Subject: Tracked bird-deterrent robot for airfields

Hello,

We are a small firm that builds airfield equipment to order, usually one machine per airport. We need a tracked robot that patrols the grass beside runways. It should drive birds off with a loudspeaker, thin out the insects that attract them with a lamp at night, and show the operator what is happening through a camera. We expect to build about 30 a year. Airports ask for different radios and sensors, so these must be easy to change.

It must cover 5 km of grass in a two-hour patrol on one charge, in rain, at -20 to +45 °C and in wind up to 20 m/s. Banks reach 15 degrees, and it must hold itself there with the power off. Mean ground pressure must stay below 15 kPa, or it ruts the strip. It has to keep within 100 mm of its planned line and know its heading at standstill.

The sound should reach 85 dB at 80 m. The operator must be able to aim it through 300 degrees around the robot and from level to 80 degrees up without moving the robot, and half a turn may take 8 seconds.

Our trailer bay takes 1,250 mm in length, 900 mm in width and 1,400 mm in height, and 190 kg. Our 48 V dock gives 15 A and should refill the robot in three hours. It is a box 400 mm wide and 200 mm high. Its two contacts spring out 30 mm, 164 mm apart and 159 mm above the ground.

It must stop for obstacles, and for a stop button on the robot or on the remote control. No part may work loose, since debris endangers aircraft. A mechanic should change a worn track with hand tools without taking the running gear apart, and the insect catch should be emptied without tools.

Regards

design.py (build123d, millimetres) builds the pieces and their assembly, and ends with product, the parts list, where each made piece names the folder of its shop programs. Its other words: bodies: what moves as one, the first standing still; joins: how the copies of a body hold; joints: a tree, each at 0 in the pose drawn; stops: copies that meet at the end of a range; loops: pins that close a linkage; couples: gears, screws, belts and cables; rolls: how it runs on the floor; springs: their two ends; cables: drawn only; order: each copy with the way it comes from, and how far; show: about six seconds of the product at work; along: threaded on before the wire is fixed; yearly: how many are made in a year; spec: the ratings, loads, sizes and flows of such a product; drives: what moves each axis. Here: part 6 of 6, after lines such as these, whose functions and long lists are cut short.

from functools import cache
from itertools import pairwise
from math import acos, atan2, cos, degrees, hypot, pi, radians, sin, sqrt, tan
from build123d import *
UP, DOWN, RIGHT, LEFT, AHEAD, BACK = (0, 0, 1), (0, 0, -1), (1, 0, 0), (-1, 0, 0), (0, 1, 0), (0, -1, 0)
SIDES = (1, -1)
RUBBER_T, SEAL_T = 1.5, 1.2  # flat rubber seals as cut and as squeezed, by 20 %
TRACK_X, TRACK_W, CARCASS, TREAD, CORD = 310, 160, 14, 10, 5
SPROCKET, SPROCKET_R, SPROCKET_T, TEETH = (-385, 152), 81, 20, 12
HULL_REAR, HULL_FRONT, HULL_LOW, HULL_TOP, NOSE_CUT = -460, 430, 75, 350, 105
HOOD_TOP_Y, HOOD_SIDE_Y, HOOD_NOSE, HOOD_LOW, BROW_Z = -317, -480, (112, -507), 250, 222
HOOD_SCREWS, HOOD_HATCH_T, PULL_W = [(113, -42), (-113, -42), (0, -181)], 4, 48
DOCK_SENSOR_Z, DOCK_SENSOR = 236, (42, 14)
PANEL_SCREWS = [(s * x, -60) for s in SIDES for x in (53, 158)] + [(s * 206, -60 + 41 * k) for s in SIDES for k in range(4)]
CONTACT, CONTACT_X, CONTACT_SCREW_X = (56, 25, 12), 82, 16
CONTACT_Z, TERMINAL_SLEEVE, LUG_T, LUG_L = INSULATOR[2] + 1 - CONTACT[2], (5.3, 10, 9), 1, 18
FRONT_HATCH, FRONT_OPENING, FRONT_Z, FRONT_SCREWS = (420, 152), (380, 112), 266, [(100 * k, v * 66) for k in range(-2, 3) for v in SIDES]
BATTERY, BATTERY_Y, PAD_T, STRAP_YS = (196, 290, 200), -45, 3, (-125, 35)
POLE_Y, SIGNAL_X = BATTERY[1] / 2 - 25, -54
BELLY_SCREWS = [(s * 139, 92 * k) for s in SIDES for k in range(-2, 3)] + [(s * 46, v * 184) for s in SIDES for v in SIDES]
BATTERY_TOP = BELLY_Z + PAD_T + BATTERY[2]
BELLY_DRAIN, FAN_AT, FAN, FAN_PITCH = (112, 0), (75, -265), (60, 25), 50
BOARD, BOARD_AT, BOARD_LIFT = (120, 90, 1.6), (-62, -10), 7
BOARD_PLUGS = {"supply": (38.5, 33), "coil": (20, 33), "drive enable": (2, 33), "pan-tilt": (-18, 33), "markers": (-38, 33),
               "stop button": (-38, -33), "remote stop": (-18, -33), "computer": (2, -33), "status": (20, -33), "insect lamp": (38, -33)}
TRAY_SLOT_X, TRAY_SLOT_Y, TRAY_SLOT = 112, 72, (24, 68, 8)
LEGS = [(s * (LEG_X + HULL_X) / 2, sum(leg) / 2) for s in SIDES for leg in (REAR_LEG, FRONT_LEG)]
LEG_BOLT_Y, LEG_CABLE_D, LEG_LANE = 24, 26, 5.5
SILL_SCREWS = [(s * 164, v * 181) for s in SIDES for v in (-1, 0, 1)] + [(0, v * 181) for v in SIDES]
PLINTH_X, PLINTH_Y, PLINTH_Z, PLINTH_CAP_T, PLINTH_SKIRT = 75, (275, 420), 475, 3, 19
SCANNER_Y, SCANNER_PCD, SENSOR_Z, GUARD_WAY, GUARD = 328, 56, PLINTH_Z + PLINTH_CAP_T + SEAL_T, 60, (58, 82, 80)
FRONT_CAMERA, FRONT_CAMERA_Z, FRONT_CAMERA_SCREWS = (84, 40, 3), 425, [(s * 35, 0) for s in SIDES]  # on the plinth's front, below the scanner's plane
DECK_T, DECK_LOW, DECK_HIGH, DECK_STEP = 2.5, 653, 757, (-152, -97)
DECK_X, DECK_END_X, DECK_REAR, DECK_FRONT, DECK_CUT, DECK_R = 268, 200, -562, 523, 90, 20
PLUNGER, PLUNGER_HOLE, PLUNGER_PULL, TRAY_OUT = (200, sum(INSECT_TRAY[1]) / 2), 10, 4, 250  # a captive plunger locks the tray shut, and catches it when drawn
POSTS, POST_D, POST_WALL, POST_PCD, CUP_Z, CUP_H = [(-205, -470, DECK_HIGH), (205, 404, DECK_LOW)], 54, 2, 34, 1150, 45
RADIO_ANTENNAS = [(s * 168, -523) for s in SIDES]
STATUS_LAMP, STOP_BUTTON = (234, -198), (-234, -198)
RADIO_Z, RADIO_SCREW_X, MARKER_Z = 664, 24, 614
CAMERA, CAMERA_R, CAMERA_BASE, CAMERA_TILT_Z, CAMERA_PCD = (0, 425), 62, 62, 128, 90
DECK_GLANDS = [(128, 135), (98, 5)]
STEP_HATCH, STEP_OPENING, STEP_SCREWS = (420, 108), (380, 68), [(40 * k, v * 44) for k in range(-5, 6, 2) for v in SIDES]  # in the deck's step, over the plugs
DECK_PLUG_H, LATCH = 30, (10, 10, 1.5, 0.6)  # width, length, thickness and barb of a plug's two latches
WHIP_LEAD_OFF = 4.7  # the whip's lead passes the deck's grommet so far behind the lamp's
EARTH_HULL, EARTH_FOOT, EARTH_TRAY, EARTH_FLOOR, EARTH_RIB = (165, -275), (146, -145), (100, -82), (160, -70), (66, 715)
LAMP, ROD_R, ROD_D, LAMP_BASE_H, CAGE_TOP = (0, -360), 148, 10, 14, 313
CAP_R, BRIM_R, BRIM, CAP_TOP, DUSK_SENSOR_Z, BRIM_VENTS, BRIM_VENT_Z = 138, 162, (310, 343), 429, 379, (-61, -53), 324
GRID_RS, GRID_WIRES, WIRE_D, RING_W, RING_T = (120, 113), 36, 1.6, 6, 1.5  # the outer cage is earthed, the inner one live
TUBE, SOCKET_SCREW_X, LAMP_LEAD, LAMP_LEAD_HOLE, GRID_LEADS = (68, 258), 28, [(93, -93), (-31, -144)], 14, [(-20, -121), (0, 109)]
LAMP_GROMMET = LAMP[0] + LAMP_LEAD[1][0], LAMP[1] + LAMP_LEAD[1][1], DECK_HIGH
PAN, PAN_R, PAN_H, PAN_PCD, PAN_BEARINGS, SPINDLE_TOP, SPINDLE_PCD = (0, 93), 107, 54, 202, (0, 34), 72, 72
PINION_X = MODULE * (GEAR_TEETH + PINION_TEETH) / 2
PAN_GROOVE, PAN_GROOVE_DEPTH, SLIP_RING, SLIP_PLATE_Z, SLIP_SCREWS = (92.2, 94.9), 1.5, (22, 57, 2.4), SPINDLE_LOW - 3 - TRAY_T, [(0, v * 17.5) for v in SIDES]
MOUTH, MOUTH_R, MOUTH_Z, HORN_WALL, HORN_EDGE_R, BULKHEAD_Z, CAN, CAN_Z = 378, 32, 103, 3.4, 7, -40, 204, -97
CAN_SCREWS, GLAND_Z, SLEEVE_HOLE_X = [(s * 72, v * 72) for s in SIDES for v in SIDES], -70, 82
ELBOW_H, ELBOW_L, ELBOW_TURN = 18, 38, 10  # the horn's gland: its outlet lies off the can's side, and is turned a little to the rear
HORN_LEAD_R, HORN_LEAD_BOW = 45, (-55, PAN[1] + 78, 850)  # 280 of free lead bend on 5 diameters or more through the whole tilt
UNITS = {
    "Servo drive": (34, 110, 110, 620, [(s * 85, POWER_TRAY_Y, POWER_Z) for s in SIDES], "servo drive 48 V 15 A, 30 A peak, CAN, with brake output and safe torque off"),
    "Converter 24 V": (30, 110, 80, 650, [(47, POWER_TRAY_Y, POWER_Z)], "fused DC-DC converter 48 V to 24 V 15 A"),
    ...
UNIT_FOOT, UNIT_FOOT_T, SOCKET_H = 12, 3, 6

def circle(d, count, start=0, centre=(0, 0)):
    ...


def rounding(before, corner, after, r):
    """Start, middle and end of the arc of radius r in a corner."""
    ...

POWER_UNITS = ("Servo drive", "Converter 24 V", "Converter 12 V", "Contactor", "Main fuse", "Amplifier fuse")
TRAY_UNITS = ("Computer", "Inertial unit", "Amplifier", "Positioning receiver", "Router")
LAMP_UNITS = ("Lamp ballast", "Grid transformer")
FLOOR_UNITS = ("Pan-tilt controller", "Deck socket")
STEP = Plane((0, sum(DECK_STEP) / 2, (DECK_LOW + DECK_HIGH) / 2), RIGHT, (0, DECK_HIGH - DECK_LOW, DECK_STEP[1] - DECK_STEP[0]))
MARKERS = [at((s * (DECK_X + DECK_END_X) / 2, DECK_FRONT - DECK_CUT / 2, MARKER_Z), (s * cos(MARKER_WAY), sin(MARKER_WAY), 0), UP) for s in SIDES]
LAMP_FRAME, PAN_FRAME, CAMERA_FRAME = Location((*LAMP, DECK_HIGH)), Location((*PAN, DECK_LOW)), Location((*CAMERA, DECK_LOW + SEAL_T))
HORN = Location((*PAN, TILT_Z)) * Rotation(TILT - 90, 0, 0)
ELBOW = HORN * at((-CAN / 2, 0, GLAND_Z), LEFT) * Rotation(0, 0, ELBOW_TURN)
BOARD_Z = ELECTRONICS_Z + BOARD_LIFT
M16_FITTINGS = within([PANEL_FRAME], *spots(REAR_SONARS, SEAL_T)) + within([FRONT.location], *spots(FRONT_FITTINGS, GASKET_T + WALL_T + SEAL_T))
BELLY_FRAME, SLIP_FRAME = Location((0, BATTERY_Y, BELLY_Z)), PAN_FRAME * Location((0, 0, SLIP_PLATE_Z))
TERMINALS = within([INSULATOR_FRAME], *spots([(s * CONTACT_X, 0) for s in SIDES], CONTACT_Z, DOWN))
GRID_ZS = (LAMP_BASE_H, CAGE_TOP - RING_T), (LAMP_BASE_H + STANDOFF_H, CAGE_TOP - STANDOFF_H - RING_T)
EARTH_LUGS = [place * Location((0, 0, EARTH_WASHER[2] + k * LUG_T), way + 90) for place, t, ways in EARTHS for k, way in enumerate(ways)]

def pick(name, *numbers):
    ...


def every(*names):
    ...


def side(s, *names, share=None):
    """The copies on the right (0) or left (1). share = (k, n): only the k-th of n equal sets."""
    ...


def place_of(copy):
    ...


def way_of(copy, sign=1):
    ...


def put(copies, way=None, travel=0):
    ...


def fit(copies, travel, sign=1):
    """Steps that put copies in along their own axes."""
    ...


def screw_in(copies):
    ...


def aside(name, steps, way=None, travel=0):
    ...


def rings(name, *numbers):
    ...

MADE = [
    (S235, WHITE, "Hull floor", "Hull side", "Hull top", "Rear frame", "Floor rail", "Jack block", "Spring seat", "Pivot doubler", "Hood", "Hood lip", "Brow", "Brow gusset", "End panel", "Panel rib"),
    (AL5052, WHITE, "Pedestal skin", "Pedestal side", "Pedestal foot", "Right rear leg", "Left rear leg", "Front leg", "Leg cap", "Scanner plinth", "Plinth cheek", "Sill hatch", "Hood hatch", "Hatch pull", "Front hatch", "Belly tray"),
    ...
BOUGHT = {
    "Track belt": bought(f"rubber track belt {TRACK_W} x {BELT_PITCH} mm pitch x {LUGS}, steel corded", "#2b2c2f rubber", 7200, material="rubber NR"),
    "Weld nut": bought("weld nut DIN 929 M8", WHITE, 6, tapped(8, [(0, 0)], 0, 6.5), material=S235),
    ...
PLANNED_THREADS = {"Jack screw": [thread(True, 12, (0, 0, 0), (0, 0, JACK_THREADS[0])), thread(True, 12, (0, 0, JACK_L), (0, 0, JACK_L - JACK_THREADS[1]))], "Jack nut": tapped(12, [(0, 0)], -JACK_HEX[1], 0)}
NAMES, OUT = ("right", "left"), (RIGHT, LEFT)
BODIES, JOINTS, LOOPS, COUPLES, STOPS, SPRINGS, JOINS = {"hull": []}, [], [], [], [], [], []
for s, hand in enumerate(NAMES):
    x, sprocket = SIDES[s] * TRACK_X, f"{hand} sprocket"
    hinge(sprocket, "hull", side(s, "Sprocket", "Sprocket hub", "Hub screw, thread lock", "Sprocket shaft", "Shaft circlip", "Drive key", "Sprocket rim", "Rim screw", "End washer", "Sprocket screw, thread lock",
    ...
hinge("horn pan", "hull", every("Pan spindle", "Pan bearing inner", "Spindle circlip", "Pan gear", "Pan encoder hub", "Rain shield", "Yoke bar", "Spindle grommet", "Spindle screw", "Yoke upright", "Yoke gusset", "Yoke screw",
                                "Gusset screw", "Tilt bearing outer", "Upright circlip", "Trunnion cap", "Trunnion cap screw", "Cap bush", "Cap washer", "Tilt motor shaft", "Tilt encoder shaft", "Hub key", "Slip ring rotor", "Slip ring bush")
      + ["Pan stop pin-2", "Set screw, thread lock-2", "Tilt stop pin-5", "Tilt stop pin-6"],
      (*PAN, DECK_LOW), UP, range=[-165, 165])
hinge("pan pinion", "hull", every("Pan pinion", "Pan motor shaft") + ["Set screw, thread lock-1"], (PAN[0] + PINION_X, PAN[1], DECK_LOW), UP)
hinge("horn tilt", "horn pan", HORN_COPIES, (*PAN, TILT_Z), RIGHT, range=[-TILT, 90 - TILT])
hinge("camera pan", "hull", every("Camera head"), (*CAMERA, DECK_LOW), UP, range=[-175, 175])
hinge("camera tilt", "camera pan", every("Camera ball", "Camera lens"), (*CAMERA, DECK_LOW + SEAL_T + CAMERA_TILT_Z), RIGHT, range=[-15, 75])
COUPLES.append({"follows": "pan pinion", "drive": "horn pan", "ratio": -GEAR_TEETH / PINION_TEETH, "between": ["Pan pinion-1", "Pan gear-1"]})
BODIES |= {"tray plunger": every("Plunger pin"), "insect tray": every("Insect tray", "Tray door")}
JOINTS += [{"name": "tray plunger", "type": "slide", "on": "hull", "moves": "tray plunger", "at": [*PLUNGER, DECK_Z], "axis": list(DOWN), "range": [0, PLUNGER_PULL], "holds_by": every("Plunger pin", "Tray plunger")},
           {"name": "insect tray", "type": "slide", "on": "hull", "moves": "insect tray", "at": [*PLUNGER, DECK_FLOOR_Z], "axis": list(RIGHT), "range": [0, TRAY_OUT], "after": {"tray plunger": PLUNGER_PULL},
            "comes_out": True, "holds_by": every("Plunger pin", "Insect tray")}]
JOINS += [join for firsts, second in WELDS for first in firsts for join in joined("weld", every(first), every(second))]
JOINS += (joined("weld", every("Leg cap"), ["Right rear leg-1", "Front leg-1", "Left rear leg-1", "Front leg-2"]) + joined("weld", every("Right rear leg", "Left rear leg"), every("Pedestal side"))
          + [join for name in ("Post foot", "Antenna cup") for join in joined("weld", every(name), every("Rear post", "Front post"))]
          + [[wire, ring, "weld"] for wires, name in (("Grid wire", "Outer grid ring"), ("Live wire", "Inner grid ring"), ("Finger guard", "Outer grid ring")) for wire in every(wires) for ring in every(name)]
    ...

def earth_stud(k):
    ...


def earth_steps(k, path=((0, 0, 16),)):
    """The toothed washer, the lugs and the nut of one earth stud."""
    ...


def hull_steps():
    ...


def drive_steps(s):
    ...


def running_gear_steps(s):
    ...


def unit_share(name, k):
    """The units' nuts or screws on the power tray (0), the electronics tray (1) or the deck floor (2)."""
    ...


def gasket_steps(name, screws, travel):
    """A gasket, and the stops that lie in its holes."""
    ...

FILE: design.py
def electrics_steps():
    fittings = every("Ultrasonic sensor", "Breather", "Power switch")
    mount = lambda share: fit(every("Sensor seal")[share], 10) + fit(fittings[share], 30) + fit(every("Sensor nut")[share], 30)
    panel = (put(every("End panel")) + put(every("Panel rib"), AHEAD, 20) + aside("contacts", put(every("Contact insulator")) + put(every("Charging contact"), BACK, 20) + fit(every("Contact washer"), 10) + screw_in(every("Contact screw, thread lock")), BACK, 30)
             + screw_in(every("Insulator screw")) + [step for name in ("Terminal sleeve", "Cable lug", "Terminal washer") for step in fit(every(name), 20)] + screw_in(every("Terminal screw")) + mount(slice(2)))
    strap = lambda k: aside(f"battery strap {k}", put(pick("Battery strap", k)) + put(pick("Strap pad", k), DOWN, 220), UP, 220)
    belly = (put(every("Belly tray")) + put(every("Battery stud", "Drain valve"), DOWN, 20) + put(every("Battery pad"), UP, 20) + put(every("Battery stop"), UP, 20) + put(every("Battery"), UP, 50)
             + strap(1) + strap(2) + fit(every("Battery nut"), 16))
    power = put(every("Power tray")) + fit(unit_share("Unit nut", 0), 10) + put(every(*POWER_UNITS), UP, 20) + screw_in(unit_share("Unit screw", 0))
    tray = (put(every("Electronics tray")) + fit(unit_share("Unit nut", 1), 10) + put(every("Board standoff"), DOWN, 20) + put(every("Control board"), UP, 20) + screw_in(every("Board screw"))
            + put(every("Tray grommet"), UP, 20) + earth_stud(2) + earth_steps(2) + put(every(*TRAY_UNITS), UP, 30) + screw_in(unit_share("Unit screw", 1)))
    return (fit(every("Dock sensor"), 30) + aside("power tray", power, UP, 280)
            + screw_in(every("Rail screw, thread lock")) + gasket_steps("Belly gasket", BELLY_SCREWS, 20) + aside("battery on its tray", belly, DOWN, 230) + screw_in(every("Belly screw, thread lock"))
            + gasket_steps("Panel gasket", PANEL_SCREWS, 70) + aside("end panel", panel, BACK, 90) + screw_in(every("Panel screw"))
            + gasket_steps("Front gasket", FRONT_SCREWS, 50) + aside("front hatch", put(every("Front hatch")) + mount(slice(2, 6)), AHEAD, 70)
            + gasket_steps("Hood gasket", HOOD_SCREWS, 30) + aside("hood hatch", put(every("Hood hatch")) + fit(every("Hatch pull"), 30), way_of("Hood hatch-1"), 30) + screw_in(every("Hatch screw, thread lock")) + screw_in(every("Pull screw, thread lock"))
            + put(every("Rubber mount", "Fan"), UP, 20) + screw_in(every("Fan screw")) + aside("electronics", tray, UP, 30) + screw_in(every("Mount screw, thread lock")) + earth_steps(0))


def pedestal_steps():
    plinth = put(every("Scanner plinth")) + fit(every("Sill nut")[-2:], 10) + [step for s in (0, 1) for step in put(side(s, "Plinth cheek"), OUT[s], 20)]
    steps = (put(every("Pedestal skin")) + fit(every("Sill nut")[:-2], 10) + aside("plinth", plinth, UP, 140) + put(every("Right rear leg", "Left rear leg", "Front leg"), UP, 120)
             + [step for s in (0, 1) for step in put(side(s, "Pedestal side"), OUT[s], 100)] + aside("pedestal foot", put(every("Pedestal foot")) + earth_stud(1), DOWN, 20)
             + [step for k in range(4) for step in aside(f"leg cap {k + 1}", put(pick("Leg cap", k + 1)) + fit(every("Leg nut")[2 * k:2 * k + 2], 10), UP, 20)]
             + [step for name in ("Plinth cap", "Plinth seal", "Laser scanner") for step in put(every(name), UP, 100)] + screw_in(every("Sensor screw"))
             + fit(every("Camera seal"), 20) + fit(every("Front camera"), 20) + screw_in(every("Front camera screw")))
    return (put(every("Pedestal gasket", "Pedestal stop"), UP, 100) + put(every("Apron stop"), UP, 20) + aside("pedestal", steps, UP, 120) + screw_in(every("Apron screw, thread lock"))
            + [{"put": side(s, "Pedestal bolt, thread lock"), "path": [[0, 0, 24], [-3 * SIDES[s], 0, 0], [0, 0, 120]]} for s in (0, 1)]
            + earth_steps(1, ((0, 0, 16), (-16, 0, 0), (0, 0, 120))) + gasket_steps("Sill gasket", SILL_SCREWS, 120) + put(every("Sill hatch"), UP, 120) + screw_in(every("Sill screw"))
            + aside("deck floor", put(every("Deck floor")) + fit(unit_share("Unit nut", 2), 10) + earth_stud(3) + put(every("Tray guide"), UP, 20) + put(every("Tray plunger", "Plunger pin"), DOWN, 20)
                    + fit(every("Floor hatch nut"), 10) + put(every("Rear floor hatch", "Front floor hatch"), DOWN, 20) + screw_in(every("Floor hatch screw, thread lock")), UP, 20)
            + screw_in(every("Deck bolt, thread lock")) + put(every("Three-cable seal", "Four-cable seal", *FLOOR_UNITS), UP, 20) + screw_in(unit_share("Unit screw", 2)) + earth_steps(3))


def horn_steps():
    forward, rear = way_of("Horn plug-1"), way_of("Horn plug-1", -1)
    across = lambda copy: Plane(HORN).y_dir * 5 * Plane(HORN).to_local_coords(place_of(copy).position).Y
    inserts = [{"put": [copy], "path": [[11 * v for v in way_of(copy)], list(across(copy))]} for copy in every("Trunnion insert")]
    steps = (put(every("Horn")) + aside("throat", put(every("Horn throat")) + inserts, forward, 150) + put(every("Compression driver"), rear, 20) + put(every("Driver washer"), forward, 140) + screw_in(every("Driver screw")) + put(every("Horn plug"), forward, 90) + screw_in(every("Plug screw"))
             + aside("can", put(every("Driver can")) + fit(every("Horn gland", "Gland nut", "Can vent"), 20), rear, 70) + screw_in(every("Can screw")))
    for s, unit in enumerate(("Tilt motor", "Tilt encoder")):
        trunnion = put(side(s, "Trunnion")) + put(every(unit, unit + " shaft"), OUT[1 - s], 90) + screw_in(side(s, "Tilt unit screw")) + fit(pick("Tilt stop pin", 2 * s + 1, 2 * s + 2), 20)
        upright = put(side(s, "Yoke upright")) + put(rings("Tilt bearing", s + 1), OUT[1 - s], 20) + put(side(s, "Upright circlip"), OUT[1 - s], 20) + put(side(s, "Yoke gusset") + pick("Tilt stop pin", s + 5), OUT[1 - s], 20) + screw_in(side(s, "Gusset screw"))
        steps += (put(side(s, "Horn bracket"), OUT[s], 90) + aside(f"{NAMES[s]} trunnion", trunnion, OUT[s], 130) + screw_in(side(s, "Trunnion screw")) + aside(f"{NAMES[s]} upright", upright, OUT[s], 70)
                  + put(side(s, "Trunnion circlip"), OUT[s], 30) + aside(f"{NAMES[s]} trunnion cap", put(side(s, "Trunnion cap")) + put(side(s, "Cap bush"), OUT[s], 10), OUT[s], 30)
                  + fit(side(s, "Cap washer"), 10) + screw_in(side(s, "Trunnion cap screw")))
    return steps


def pan_steps():
    slip_ring = put(every("Slip ring plate")) + put(every("Slip ring", "Slip ring rotor"), DOWN, 80) + screw_in(every("Slip ring screw, thread lock"))
    base = put(every("Pan base")) + put(rings("Pan bearing", 1), DOWN, 20) + put(pick("Pan stop pin", 1), UP, 20)
    return (put(every("Pan housing")) + put(rings("Pan bearing", 2), UP, 30) + put(every("Pan seal"), UP, 20) + put(every("Pan spindle"), UP, 90) + [{"put": every("Hub key"), "path": [[8, 0, 0], [0, 0, -60]]}]
            + aside("pan gear", put(every("Pan gear")) + put(pick("Pan stop pin", 2), DOWN, 20), DOWN, 70) + aside("pan base", base, DOWN, 50) + put(every("Spindle circlip"), DOWN, 30)
            + put(every("Pan encoder", "Pan encoder hub"), DOWN, 40) + fit(pick("Set screw, thread lock", 2), 20, -1) + put(every("Slip ring bush"), UP, 60) + put(every("Slip ring spacer"), DOWN, 30)
            + aside("slip ring", slip_ring, DOWN, 80) + screw_in(every("Encoder screw")) + put(every("Pan base seal"), DOWN, 50) + put(every("Rain shield"), UP, 20) + put(every("Yoke bar"), UP, 20) + screw_in(every("Spindle screw")) + put(every("Spindle grommet"), UP, 20)
            + aside("horn", horn_steps(), UP, 40) + screw_in(every("Yoke screw")))

def lamp_steps():
    cage = lambda ring, *wires: put(pick(ring, 1)) + put(every(*wires), UP, 20) + put(pick(ring, 2), UP, 20)
    insulators, screws = every("Grid insulator"), every("Grid screw, thread lock")
    live = cage("Inner grid ring", "Live wire") + put(insulators[:3], DOWN, 20) + put(insulators[3:], UP, 20) + screw_in(screws[:6])
    earthed = cage("Outer grid ring", "Grid wire", "Finger guard") + [step for rod, (x, y) in zip(every("Cage rod"), circle(2, 4)) for step in put([rod], (round(x), round(y), 0), 30)]
    base = put(every("Lamp base")) + put(every("Tube holder"), UP, 20) + screw_in(every("Holder screw")) + aside("live cage", live, UP, 80) + screw_in(every("Spider screw, thread lock"))
    head = put(every("Cap plate")) + put(every("Carrier insert"), UP, 20) + put(every(*LAMP_UNITS), UP, 60) + screw_in(every("Ballast screw"))
    tube = put(every("Tube carrier")) + put(every("Cap insert"), UP, 20) + put(every("Lamp socket"), DOWN, 20) + screw_in(every("Socket screw")) + put(every("Lamp tube"), DOWN, 30)
    return (aside("lamp base", base, UP, 120) + put(every("Cage sleeve"), UP, 20) + aside("earthed cage", earthed, UP, 320) + fit(every("Cage lock washer"), 10) + screw_in(every("Cage screw")) + aside("lamp head", head, UP, 20)
            + put(every("Cage washer"), UP, 20) + screw_in(every("Cap plate screw")) + screw_in(screws[6:]) + aside("tube with carrier", tube, UP, 320) + screw_in(every("Carrier screw"))
            + aside("lamp cap", put(every("Lamp cap")) + fit(every("Dusk sensor"), 20), UP, 130) + put(every("Eye bolt"), UP, 20))


def deck_steps():
    stiffeners = [("rear rib", ["Rear rib-1"]), ("front rib", ["Front rib-1"]), ("rear ledge", ["Deck ledge-1"]), ("front ledge", ["Deck ledge-2"])]
    steps = put(every("Deck top")) + fit(every("Step nut"), 10) + put(every("Right deck wall"), RIGHT, 280) + put(every("Left deck wall"), LEFT, 280)
    for k, (name, copy) in enumerate(stiffeners):
        steps += aside(name, put(copy) + put(every("Deck nut")[2 * k:2 * k + 2], UP, 10) + (earth_stud(4) if k == 0 else []), DOWN, 200)
    for k, name in enumerate(("Rear post", "Front post")):
        steps += aside(name.lower(), put(every(name)) + put(pick("Post foot", k + 1), DOWN, 20) + put(pick("Antenna cup", k + 1), UP, 20) + put(pick("Satellite antenna", k + 1), UP, 30), UP, 20)
    for k, name in enumerate(("Rear strut", "Front strut")):
        foot = put(pick("Strut foot", k + 1)) + put(every("Strut nut")[2 * k:2 * k + 2], UP, 10)
        steps += aside(name.lower(), foot + put(every(name), UP, 20) + put(pick("Strut cap", k + 1), UP, 20), DOWN, 200)
    motor = put(every("Pan motor", "Pan motor shaft")) + put(every("Pan pinion"), UP, 30) + fit(pick("Set screw, thread lock", 1), 20, -1)
    return (steps + screw_in(every("Post screw, thread lock")) + put(every("Post grommet", "Deck grommet"), DOWN, 200) + fit(every("Radio antenna", "Emergency stop button", "Marker lamp", "Deck gland"), 50) + put(every("Status lamp", "Status lens"), UP, 30) + fit(every("Antenna nut", "Panel nut", "Deck gland nut"), 42)
            + put(every("Remote receiver", "Whip antenna"), BACK, 20) + [{"put": every("Receiver screw"), "path": [[0, 50, 0], [0, 0, -150]]}] + put(every("Dome seal"), UP, 20)
            + put(every("Camera base", "Camera head", "Camera ball", "Camera lens"), UP, 20) + screw_in(every("Camera screw"))
            + lamp_steps() + aside("pan unit", pan_steps(), UP, 130) + screw_in(every("Pan screw")) + aside("pan drive", motor, DOWN, 70) + screw_in(every("Pan motor screw")))


def hatch_steps():
    """The shell is lowered with its leads hanging free. Its two plugs, its earth lead and the three plugs of the pan-tilt controller are put on, and taken off, through the step's hatch."""
    return ([{"put": every("Deck plug"), "path": [[0, 0, 60], list(STEP.z_dir * 90)]}] + earth_steps(4, ((0, 130, 0),))
            + gasket_steps("Step gasket", STEP_SCREWS, 20) + fit(every("Step hatch"), 20) + screw_in(every("Step screw")))


# Shackles in the hull's four ears tow and lash the robot, and jacks stand under them. A hoist takes it by M10 swivel rings in the ends of the four carrier axles, which stand clear of the deck.
# With the tracks on blocks 200 high, a jack under the belly tray lowers the battery until its plugs are in reach. The lamp's eye bolt lifts the lamp only.
ORDER = (aside("hull", hull_steps()) + [step for s in (0, 1) for step in drive_steps(s) + running_gear_steps(s)] + electrics_steps() + pedestal_steps()
         + aside("deck", deck_steps(), UP, 80) + screw_in(every("Floor screw, thread lock")) + hatch_steps()
         + [{"group": "tray with door", "steps": put(every("Insect tray")) + put(every("Tray door"), RIGHT, 80)},
            {"put": ["@tray with door"], "from": list(RIGHT), "travel": 380, "aside": {"Plunger pin-1": [0, 0, -PLUNGER_PULL]}}])


def lead(d, *points, r=None, finish="black rubber"):
    """A cable through points, bent to the radius r or to 3.2 diameters. A body's name among the points holds for those that follow."""
    body, run = "hull", []
    for point in points:
        body, run = (point, run) if isinstance(point, str) else (body, [*run, (body, Vector(point))])
    stop = lambda on, point, a, b: [on, [round(v, 2) for v in point], [round(v, 4) for v in (b - a).normalized()]]
    through = [stop(*run[0], run[0][1], run[1][1])]
    for (_, before), (on, corner), (_, after) in zip(run, run[1:], run[2:]):
        start, _, end = rounding(before, corner, after, r or 3.2 * d)
        through += [stop(on, start, before, corner), stop(on, end, corner, after)]
    return {"d": d, "finish": finish, "through": through + [stop(*run[-1], run[-2][1], run[-1][1])]}


def socket(name, dx, dy, level, n=0):
    """From a unit's socket straight up to a level."""
    x, y, z = UNITS[name][4][n]
    return [(x + dx, y + dy, z + UNITS[name][2] + SOCKET_H), (x + dx, y + dy, level)]


def plug(name, level, dx=0):
    x, y = BOARD_AT[0] + BOARD_PLUGS[name][0] + dx, BOARD_AT[1] + BOARD_PLUGS[name][1]
    return [(x, y, BOARD_Z + BOARD[2] + 7), (x, y, level)]


def slot(s, dx, dy, low, high):
    return [(s * TRAY_SLOT_X + dx, TRAY_SLOT_Y + dy, z) for z in (low, high)]


def up_leg(k, dx, dy, low, high):
    return [(LEGS[k][0] + dx * LEG_LANE, LEGS[k][1] + dy * LEG_LANE, z) for z in (low, high)]


def to_deck_socket(k, dx, dy, low, high, offset=0):
    """Up leg k to the deck's socket on that side: from a rear leg into its outer face, from a front leg into its front."""
    (x, y, z), (w, l) = UNITS["Deck socket"][4][k // 2], UNITS["Deck socket"][:2]
    riser = up_leg(k, dx, dy, low, high)
    return riser + ([(x + offset, y + l / 2 + run, high) for run in (50, 0)] if k % 2 else [(x + SIDES[k // 2] * w / 2, riser[0][1], high)])


def plug_top(n, out, level):
    """From the top of a deck plug, so far outside its middle, straight up to a level."""
    x, y, z = place_of(f"Deck plug-{n + 1}").position
    return [(x + SIDES[n] * out, y - 20, height) for height in (z + DECK_PLUG_H, level)]


def plug_front(n, out, level):
    x, y, z = place_of(f"Deck plug-{n + 1}").position
    return [(x + SIDES[n] * out, y + UNITS["Deck socket"][1] / 2 + run, level) for run in (0, 40)]


def lug(n, run):
    """From an earth lug's barrel straight on."""
    return on(EARTH_LUGS[n], (0, -LUG_L, 3), (0, -LUG_L - run, 3))


def on(frame, *points):
    return [tuple((frame * Location(point)).position) for point in points]


def back(points):
    return points[::-1]


# 48 V, 60 A: battery, isolator with fuses, contactor, then two servo drives (30 A peak each), which feed motor, brake and encoder of each track. Ahead of the contactor, 10 A fuses feed both converters.
# Behind the contactor, 60 A cores reach the amplifier's 7.5 A fuse on the power tray, and only there its thin lead begins (horn, 3.3 A).
# The power switch wakes the battery's protection board. The contacts charge with 15 A through the battery's own fused port, which is dead off the dock.
# 24 V, 15 A: converter, to the control board. Its 2 A fuse feeds stop loop, coils, status and marker lamps. Its 7 A fuse feeds two force-guided 8 A relays in series and a soft start,
# and through them the pan-tilt controller (5 A peak: both horn motors, tilt brake, both encoders) and the insect lamp with its grid (1 A).
# 12 V, 10 A: converter, to the computer, which feeds fan, positioning receiver, inertial unit, sonars and dock sensor, and the router, which feeds scanner and both cameras over Ethernet.
# Stop: two channels each run through the button and the remote stop. One holds the contactor and the first stop relay, the other the drives' enable and the second relay. Either stops tracks, pan, tilt and grid, and the brakes close.
# The contactor also silences the horn. The board reads both channels, and one loop through the contactor's mirror contact and a break contact of each relay.
# After a stop it keeps all three coils off until the operator resets it, and it takes a reset only if that loop has closed, which one welded contact prevents.
# The slip ring carries loudspeaker (three rings a pole), tilt motor, brake and encoder. All leads from the legs end on the deck's floor, and the shell's leads end in plugs under the step's hatch.
# Earth: the outer cage is bonded to the deck's shell by its rods, sleeves, screws and toothed washers; leads of 4 mm2 join shell, deck floor, pedestal, hull and electronics tray.
# The 60 A, charging, earth and grid leads are single cores. Each other cable has its return and its signals in the same sheath, and is drawn as one
POWER, MINUS, SIGNAL, COAX, EARTH = "#d9601a rubber", "#2a4f9c rubber", "#8a8d90 rubber", "black rubber", "#7aa832 rubber"
MOTOR_PLUG_Y = SPROCKET[0] + 50
CABLES = [
    *(lead(8, (s * 5, BATTERY_Y + POLE_Y, BATTERY_TOP + 8), (s * 5, BATTERY_Y + POLE_Y, 325), *back(socket("Main fuse", s * 5, 14, 325)), finish=colour) for s, colour in zip(SIDES, (POWER, MINUS))),
    lead(4, (SIGNAL_X + 5, BATTERY_Y + POLE_Y - 4, BATTERY_TOP + 8), (SIGNAL_X + 5, BATTERY_Y + POLE_Y - 4, 308), (SIGNAL_X + 5, 130, 308), (SIGNAL_X + 5, 130, 170), (-106, 130, 170), (-106, 130, 290),
         *slot(-1, 6, 0, 290, 451), *back(socket("Computer", -50, 4, 451)), finish=SIGNAL),
    lead(4, *on(M16_FITTINGS[5], (0, 0, -22), (0, 0, -80)), (SIGNAL_X - 4, 150, 312), (SIGNAL_X - 4, BATTERY_Y + POLE_Y + 5, 312), (SIGNAL_X - 4, BATTERY_Y + POLE_Y + 5, BATTERY_TOP + 8), finish=SIGNAL),
    lead(8, *socket("Main fuse", 0, -14, 200), *back(socket("Contactor", 0, 10, 200)), finish=POWER),
    lead(5, *socket("Main fuse", 13, 0, 200), *back(socket("Converter 24 V", 0, 40, 200)), finish=POWER),
    lead(5, *socket("Main fuse", -13, 0, 200), *back(socket("Converter 12 V", 0, 40, 200)), finish=POWER),
    *(cable for n, s in enumerate(SIDES) for cable in (
        lead(7, *socket("Contactor", s * 14, -10, 235), *back(socket("Servo drive", 0, -44, 235, n)), finish=POWER),
        lead(7, *socket("Main fuse", s * 14, -14, 250), *back(socket("Servo drive", s * 7, -28, 250, n)), finish=MINUS),
        lead(8, *socket("Servo drive", 0, -10, 240, n), (s * 160, 230, 240), (s * 160, -260, 240), (s * 88, -260, SPROCKET[1]), (s * 88, MOTOR_PLUG_Y, SPROCKET[1]), finish=POWER),
        lead(6, *socket("Servo drive", 0, 12, 260, n), (s * 180, 252, 260), (s * 180, -225, 260), (s * 68, -225, SPROCKET[1]), (s * 68, MOTOR_PLUG_Y, SPROCKET[1]), finish=SIGNAL),
        lead(5, *on(TERMINALS[n], *((0, -length, TERMINAL_SLEEVE[2] + 3) for length in (LUG_L, 35))), (s * CONTACT_X, -414, 194), (s * 6, -290, 315), (s * 6, BATTERY_Y - POLE_Y, 315),
             (s * 6, BATTERY_Y - POLE_Y, BATTERY_TOP + 8), finish=POWER),
        lead(4, *plug("drive enable", 412, 3 * s), *back(slot(s, 0, -28, 292, 412)), *back(socket("Servo drive", 0, 30, 292, n)), finish=SIGNAL),
        lead(4, *on(M16_FITTINGS[n], (0, 0, -22)), (s * 172, -427, 187), (s * 172, -427, 240), (s * 40 - 30, -254, 330), (s * 40 - 30, -254, 442),
             *back(socket("Computer", s * 40, -36, 442)), finish=SIGNAL),
        lead(4, *on(M16_FITTINGS[2 + n], (0, 0, -22), (0, 0, -55)), *slot(s, 6 * s, 28, 305, 456), *back(socket("Computer", s * 60, 20, 456)), finish=SIGNAL),
    )),
    lead(4, (0, HOOD_NOSE[1] + 16, DOCK_SENSOR_Z), (0, -440, DOCK_SENSOR_Z), (-30, -254, 330), (-30, -254, 442), *back(socket("Computer", 0, -36, 442)), finish=SIGNAL),
    lead(4, *socket("Servo drive", 0, 45, 275), *back(socket("Servo drive", 0, 45, 275, 1)), finish=SIGNAL),
    lead(4, *socket("Servo drive", 8, -28, 335, 1), *slot(-1, 6, 14, 335, 448), *back(socket("Computer", -40, 36, 448)), finish=SIGNAL),
    lead(5, *socket("Converter 24 V", 0, -20, 305), *slot(1, -6, -14, 305, 424), *back(plug("supply", 424)), finish="red rubber"),
    lead(7, *socket("Contactor", 9, 0, 218), (70, 180, 218), *back(socket("Amplifier fuse", 0, -16, 218)), finish=POWER),
    lead(7, *socket("Main fuse", 16, 16, 218), (146, 300, 218), *back(socket("Amplifier fuse", 0, 16, 218)), finish=MINUS),
    lead(5, *socket("Amplifier fuse", -4, 0, 313), *slot(1, 6, -14, 313, 438), *back(socket("Amplifier", 36, 20, 438)), finish=POWER),
    lead(5, *socket("Converter 12 V", 0, -20, 318), *slot(-1, -6, 0, 318, 442), *back(socket("Computer", -76, 36, 442)), finish="red rubber"),
    lead(4, *socket("Contactor", 0, -12, 300), (-40, 140, 300), *slot(-1, 6, -14, 300, 418), *back(plug("coil", 418)), finish="red rubber"),
    lead(4, *plug("computer", 440), *back(socket("Computer", -26, 36, 440)), finish=SIGNAL),
    lead(4, *socket("Inertial unit", 0, 0, 440), *back(socket("Computer", 76, 0, 440)), finish=SIGNAL),
    lead(4, *socket("Amplifier", -30, -20, 440), *back(socket("Computer", 70, 36, 440)), finish=SIGNAL),
    lead(5, *socket("Router", -34, -12, 444), *back(socket("Computer", 44, 36, 444)), finish=SIGNAL),
    lead(5, *socket("Positioning receiver", 34, -12, 450), *back(socket("Computer", 20, 36, 450)), finish=SIGNAL),
    lead(5, (0, SCANNER_Y, SENSOR_Z), (0, SCANNER_Y, 336), *slot(1, -6, 14, 336, 428), *back(socket("Router", 12, -2, 428)), finish=SIGNAL),
    lead(3, (FAN_AT[0] - FAN[0] / 2, FAN_AT[1] + 18, HULL_TOP + 20), (25, FAN_AT[1] + 18, HULL_TOP + 20), (25, FAN_AT[1] + 18, 436), *back(socket("Computer", 57, -20, 436)), finish="red rubber"),
    lead(5, (0, PLINTH_Y[1] + SEAL_T, FRONT_CAMERA_Z), (0, 370, FRONT_CAMERA_Z), (0, 370, 328), *slot(1, 6, 2, 328, 422), *back(socket("Router", 24, -14, 422)), finish=SIGNAL),
    # Up the legs, to the sockets and the controller on the deck's floor
    lead(5, *plug("stop button", 408), *to_deck_socket(2, 1, -1, 408, 600), finish="yellow rubber"),
    lead(5, *plug("remote stop", 434), (-150, -70, 434), *to_deck_socket(2, 1, 1, 434, 600), finish="yellow rubber"),
    lead(4, *socket("Positioning receiver", -30, -16, 426), (-150, 10, 426), *to_deck_socket(2, -1, 1, 426, 609), finish=COAX),
    lead(4, *socket("Router", -34, 14, 458), (-150, -40, 458), *to_deck_socket(2, -1, -1, 458, 609), finish=COAX),
    lead(4, *socket("Router", 0, -14, 452), *to_deck_socket(0, -1, -1, 452, 600), finish=COAX),
    lead(4, *plug("status", 400), (-10, -68, 400), (140, -68, 400), *to_deck_socket(0, 1, -1, 400, 609), finish=SIGNAL),
    lead(5, *plug("insect lamp", 428), (130, -80, 428), *to_deck_socket(0, -1, 1, 428, 600)),
    lead(5, *socket("Amplifier", -36, 20, 440), (-90, 122, 440), *to_deck_socket(3, 1, 1, 440, 609, 10), finish="#e6e8e4 plastic"),
    *(lead(4, *plug("markers", 446, 2 * s), (s * 60, 130, 446), *to_deck_socket(k, s, 1, 446, 609, 10 * s), finish=SIGNAL) for k, s in zip((1, 3), SIDES)),
    lead(4, *socket("Positioning receiver", 20, 16, 420), *to_deck_socket(1, 1, -1, 420, 600, 10), finish=COAX),
    lead(5, *socket("Router", 30, 16, 434), *to_deck_socket(1, -1, -1, 434, 600, -10), finish=SIGNAL),
    lead(5, *plug("pan-tilt", 432), (-150, 40, 432), *up_leg(3, 1, -1, 432, 600), (-50, -20, 600), (-16, -90, 630), *back(socket("Pan-tilt controller", -16, 22, 630)), finish="red rubber"),
    lead(4, *socket("Computer", -76, 10, 452), (-150, -20, 452), *up_leg(3, -1, -1, 452, 598), (-66, -20, 598), (-26, -90, 630), *back(socket("Pan-tilt controller", -26, 22, 630)), finish=SIGNAL),
    # From the two plugs into the deck's shell
    *(lead(d, *plug_top(n, 14, 664), (*fitting, 664), (*fitting, DECK_HIGH - stem_l), finish=colour) for n, d, fitting, stem_l, colour in ((0, 4, STATUS_LAMP, 20, SIGNAL), (1, 5, STOP_BUTTON, 40, "yellow rubber"))),
    lead(5, *plug_top(1, 5, 673), (-170, -180, 673), (-170, -250, RADIO_Z), (-RADIO_SCREW_X, -510, RADIO_Z), (-RADIO_SCREW_X, DECK_REAR, RADIO_Z), finish="yellow rubber"),
    *(lead(4, *plug_top(n, -4, 682), (s * 160, -180, 682), (*RADIO_ANTENNAS[n], 682), (*RADIO_ANTENNAS[n], DECK_HIGH - 14), finish=COAX) for n, s in enumerate(SIDES)),
    lead(4, *plug_top(1, -13, 691), (-175, -180, 691), (-175, -235, 691), (-140, -300, 691), (-140, POSTS[0][1], 691), (*POSTS[0][:2], 691), (*POSTS[0][:2], CUP_Z + CUP_H - 18), finish=COAX),
    lead(5, *plug_top(0, 5, 673), (155, -180, 673), (150, -245, 670), (120, -480, 670), (*LAMP_GROMMET[:2], 670),
         *on(LAMP_FRAME, (*LAMP_LEAD[1], 255), (42, -131, 255), (*LAMP_LEAD[0], 255), (*LAMP_LEAD[0], 395)), *back(socket("Grid transformer", 4, -20, DECK_HIGH + 395))),
    lead(5, *plug_front(1, -10, 630), (-100, DECK_GLANDS[0][1], 604), (*DECK_GLANDS[0], 604), (*DECK_GLANDS[0], 700), (140, 70, 690), (*DECK_GLANDS[1], 700), (*DECK_GLANDS[1], 590),
         (PAN[0] + 5, PAN[1], 590), *on(SLIP_FRAME, (5, 0, -SLIP_RING[2])), finish="#e6e8e4 plastic"),
    *(lead(4, *plug_front(n, 0, 638), (s * 190, 110, 624), (s * 192, 250, MARKER_Z), (s * 150, 310, MARKER_Z), (s * 150, 446.2, MARKER_Z),
           *on(marker, (0, 0, -52.7), (0, 0, -18)), finish=SIGNAL) for n, (s, marker) in enumerate(zip(SIDES, MARKERS))),
    lead(4, *plug_front(0, 10, 630), (198, 110, 626), (198, 230, 626), (138, 300, 626), (138, POSTS[1][1], 626), (*POSTS[1][:2], 626), (*POSTS[1][:2], CUP_Z + CUP_H - 18), finish=COAX),
    lead(5, *plug_front(0, -10, 630), (180, 110, 622), (182, 240, 606), (*CAMERA, 606), (*CAMERA, DECK_LOW + SEAL_T), finish=SIGNAL),
    # The whip's lead loops to the lamp's grommet, and enters the receiver from behind
    lead(3, (-2.5, DECK_REAR - 7.5, 784), *((LAMP_GROMMET[0], LAMP_GROMMET[1] - WHIP_LEAD_OFF, z) for z in (790, 700)), (RADIO_SCREW_X, -535, RADIO_Z), (RADIO_SCREW_X, DECK_REAR, RADIO_Z), finish=COAX),
    # Earth: from the pedestal's stud to hull, tray and deck floor, and on to the shell
    lead(5, *lug(0, 8), (168, -224, 365), *back(lug(1, 30)), finish=EARTH),
    lead(5, *lug(2, 22), *up_leg(0, 1, 1, 400, 612), *back(lug(5, 26)), finish=EARTH),
    lead(5, *lug(3, 16), *back(lug(4, 45)), finish=EARTH),
    lead(5, *lug(6, 76), (EARTH_RIB[0], -150, 600), *back(lug(7, 56)), finish=EARTH),
    # Insect lamp: ballast, tube and the grid's two poles
    lead(3, *socket("Grid transformer", -10, 30, DECK_HIGH + 386), *back(socket("Lamp ballast", 10, 32, DECK_HIGH + 386))),
    lead(3, *socket("Lamp ballast", 10, 18, DECK_HIGH + 378), *on(LAMP_FRAME, (0, 17, 378), (0, 17, CAGE_TOP))),
    lead(3, *socket("Lamp ballast", 0, -30, DECK_HIGH + DUSK_SENSOR_Z), *on(LAMP_FRAME, (0, -100, DUSK_SENSOR_Z), (0, 10 - CAP_R, DUSK_SENSOR_Z)), finish=SIGNAL),
    lead(3, *socket("Grid transformer", 8, 30, DECK_HIGH + 392), *on(LAMP_FRAME, (*GRID_LEADS[1], 392), (*GRID_LEADS[1], GRID_ZS[1][1] + RING_T)), finish="red rubber"),
    lead(3, *socket("Grid transformer", 8, -34, DECK_HIGH + 388), *on(LAMP_FRAME, (*GRID_LEADS[0], 388), (*GRID_LEADS[0], CAGE_TOP)), finish=EARTH),
    # Horn: from the slip ring one sleeved lead rises through the hollow spindle. Its sleeve ends in the elbow gland; its cores turn the corner there, and part in the can
    lead(4, (PAN[0] + PINION_X, PAN[1] - 92, DECK_LOW - 23), (PAN[0] + PINION_X, -60, DECK_LOW - 23), *back(socket("Pan-tilt controller", 24, 22, DECK_LOW - 23))),
    lead(4, (PAN[0] - 36, PAN[1], DECK_LOW - 13), (-64, PAN[1], DECK_LOW - 13), (-64, -40, DECK_LOW - 13), *back(socket("Pan-tilt controller", 12, 0, DECK_LOW - 13)), finish=SIGNAL),
    lead(7, *socket("Pan-tilt controller", -4, 22, 633), (PAN[0] - 4, -90, 633), (PAN[0] - 4, -20, 588), (PAN[0] - 4, PAN[1], 588), *on(SLIP_FRAME, (-4, 0, -SLIP_RING[2]))),
    lead(9, "horn pan", *on(SLIP_FRAME, (0, 0, SLIP_RING[1] + 10)), (*PAN, 785), HORN_LEAD_BOW, "horn tilt", *on(ELBOW, (ELBOW_L + 40, 0, ELBOW_H), (0, 0, ELBOW_H)), r=HORN_LEAD_R, finish="#e6e8e4 plastic"),
    lead(4, "horn tilt", *on(HORN, (-CAN / 2 + 8, -2, GLAND_Z - 2), (-62, -2, GLAND_Z - 2))),
    lead(3, "horn tilt", *on(HORN, (-CAN / 2 + 8, 0, GLAND_Z + 2), (-SLEEVE_HOLE_X, 0, GLAND_Z + 2), (-SLEEVE_HOLE_X, 0, 0), (-129, 0, 0)), finish=SIGNAL),
    lead(3, "horn tilt", *on(HORN, (-CAN / 2 + 8, 2.5, GLAND_Z - 1), *((x, y, GLAND_Z - 1) for x, y in ((-80, 2.5), (-56, 56), (0, 80), (56, 56), (SLEEVE_HOLE_X, 0))), (SLEEVE_HOLE_X, 0, -19))),
]


product = {
    "name": "Tracked airport bird-deterrent robot",
    "yearly": 30,
    "pieces": {**{name: {"folder": name.lower().replace(" ", "_"), "material": material, "finish": finish, **({"threads": PLANNED_THREADS[name]} if name in PLANNED_THREADS else {})}
                  for material, finish, *names in MADE for name in names}, **BOUGHT},
    "bodies": BODIES,
    "joins": JOINS,
    "joints": JOINTS,
    "loops": LOOPS,
    "stops": STOPS,
    "couples": COUPLES,
    "springs": SPRINGS,
    "rolls": {"along": list(AHEAD), "wheels": []},  # it runs on its belts, which the sprockets drive by their lugs: no wheel touches the floor
    "drives": [
        *({"joint": f"{hand} sprocket", "by": side(s, "Track motor", "Track motor rotor"), "rated": 45, "peak": 90, "speed": 600, "brake": True} for s, hand in enumerate(NAMES)),
        {"joint": "horn pan", "by": every("Pan motor", "Pan motor shaft"), "rated": 20, "peak": 30, "speed": 33},
        {"joint": "horn tilt", "by": every("Tilt motor", "Tilt motor shaft"), "rated": 15, "peak": 22, "speed": 20, "brake": True},
        {"joint": "camera pan", "by": every("Camera base", "Camera head"), "rated": 0.5, "peak": 1, "speed": 60},
        {"joint": "camera tilt", "by": every("Camera head", "Camera ball"), "rated": 0.5, "peak": 1, "speed": 60},
    ],
    "cables": CABLES,
    "order": ORDER,
    "show": [
        {"move": {"roll": round(2 * pi * (SPROCKET_R + CORD)), "right sprocket": 360, "left sprocket": 360}, "seconds": 2, "steady": True},
        {"move": {"camera pan": -80, "camera tilt": 35}, "seconds": 1},
        {"move": {"horn pan": -90, "horn tilt": -25}, "seconds": 1.5},
        {"light": True, "seconds": 0.5},
        {"move": {"horn pan": 90, "horn tilt": 25, "camera pan": 100, "camera tilt": 10}, "seconds": 2},
    ],
    "spec": {"grams": 150000, "size": [805, 1111, 1231], "volts": 48, "watts": 500, "run_hours": 2, "use": "vehicle, outdoor", "celsius": [-20, 45],
             "hot": {"Battery-1": 45}},  # the pack's heating film only warms its cells for charging in frost
}
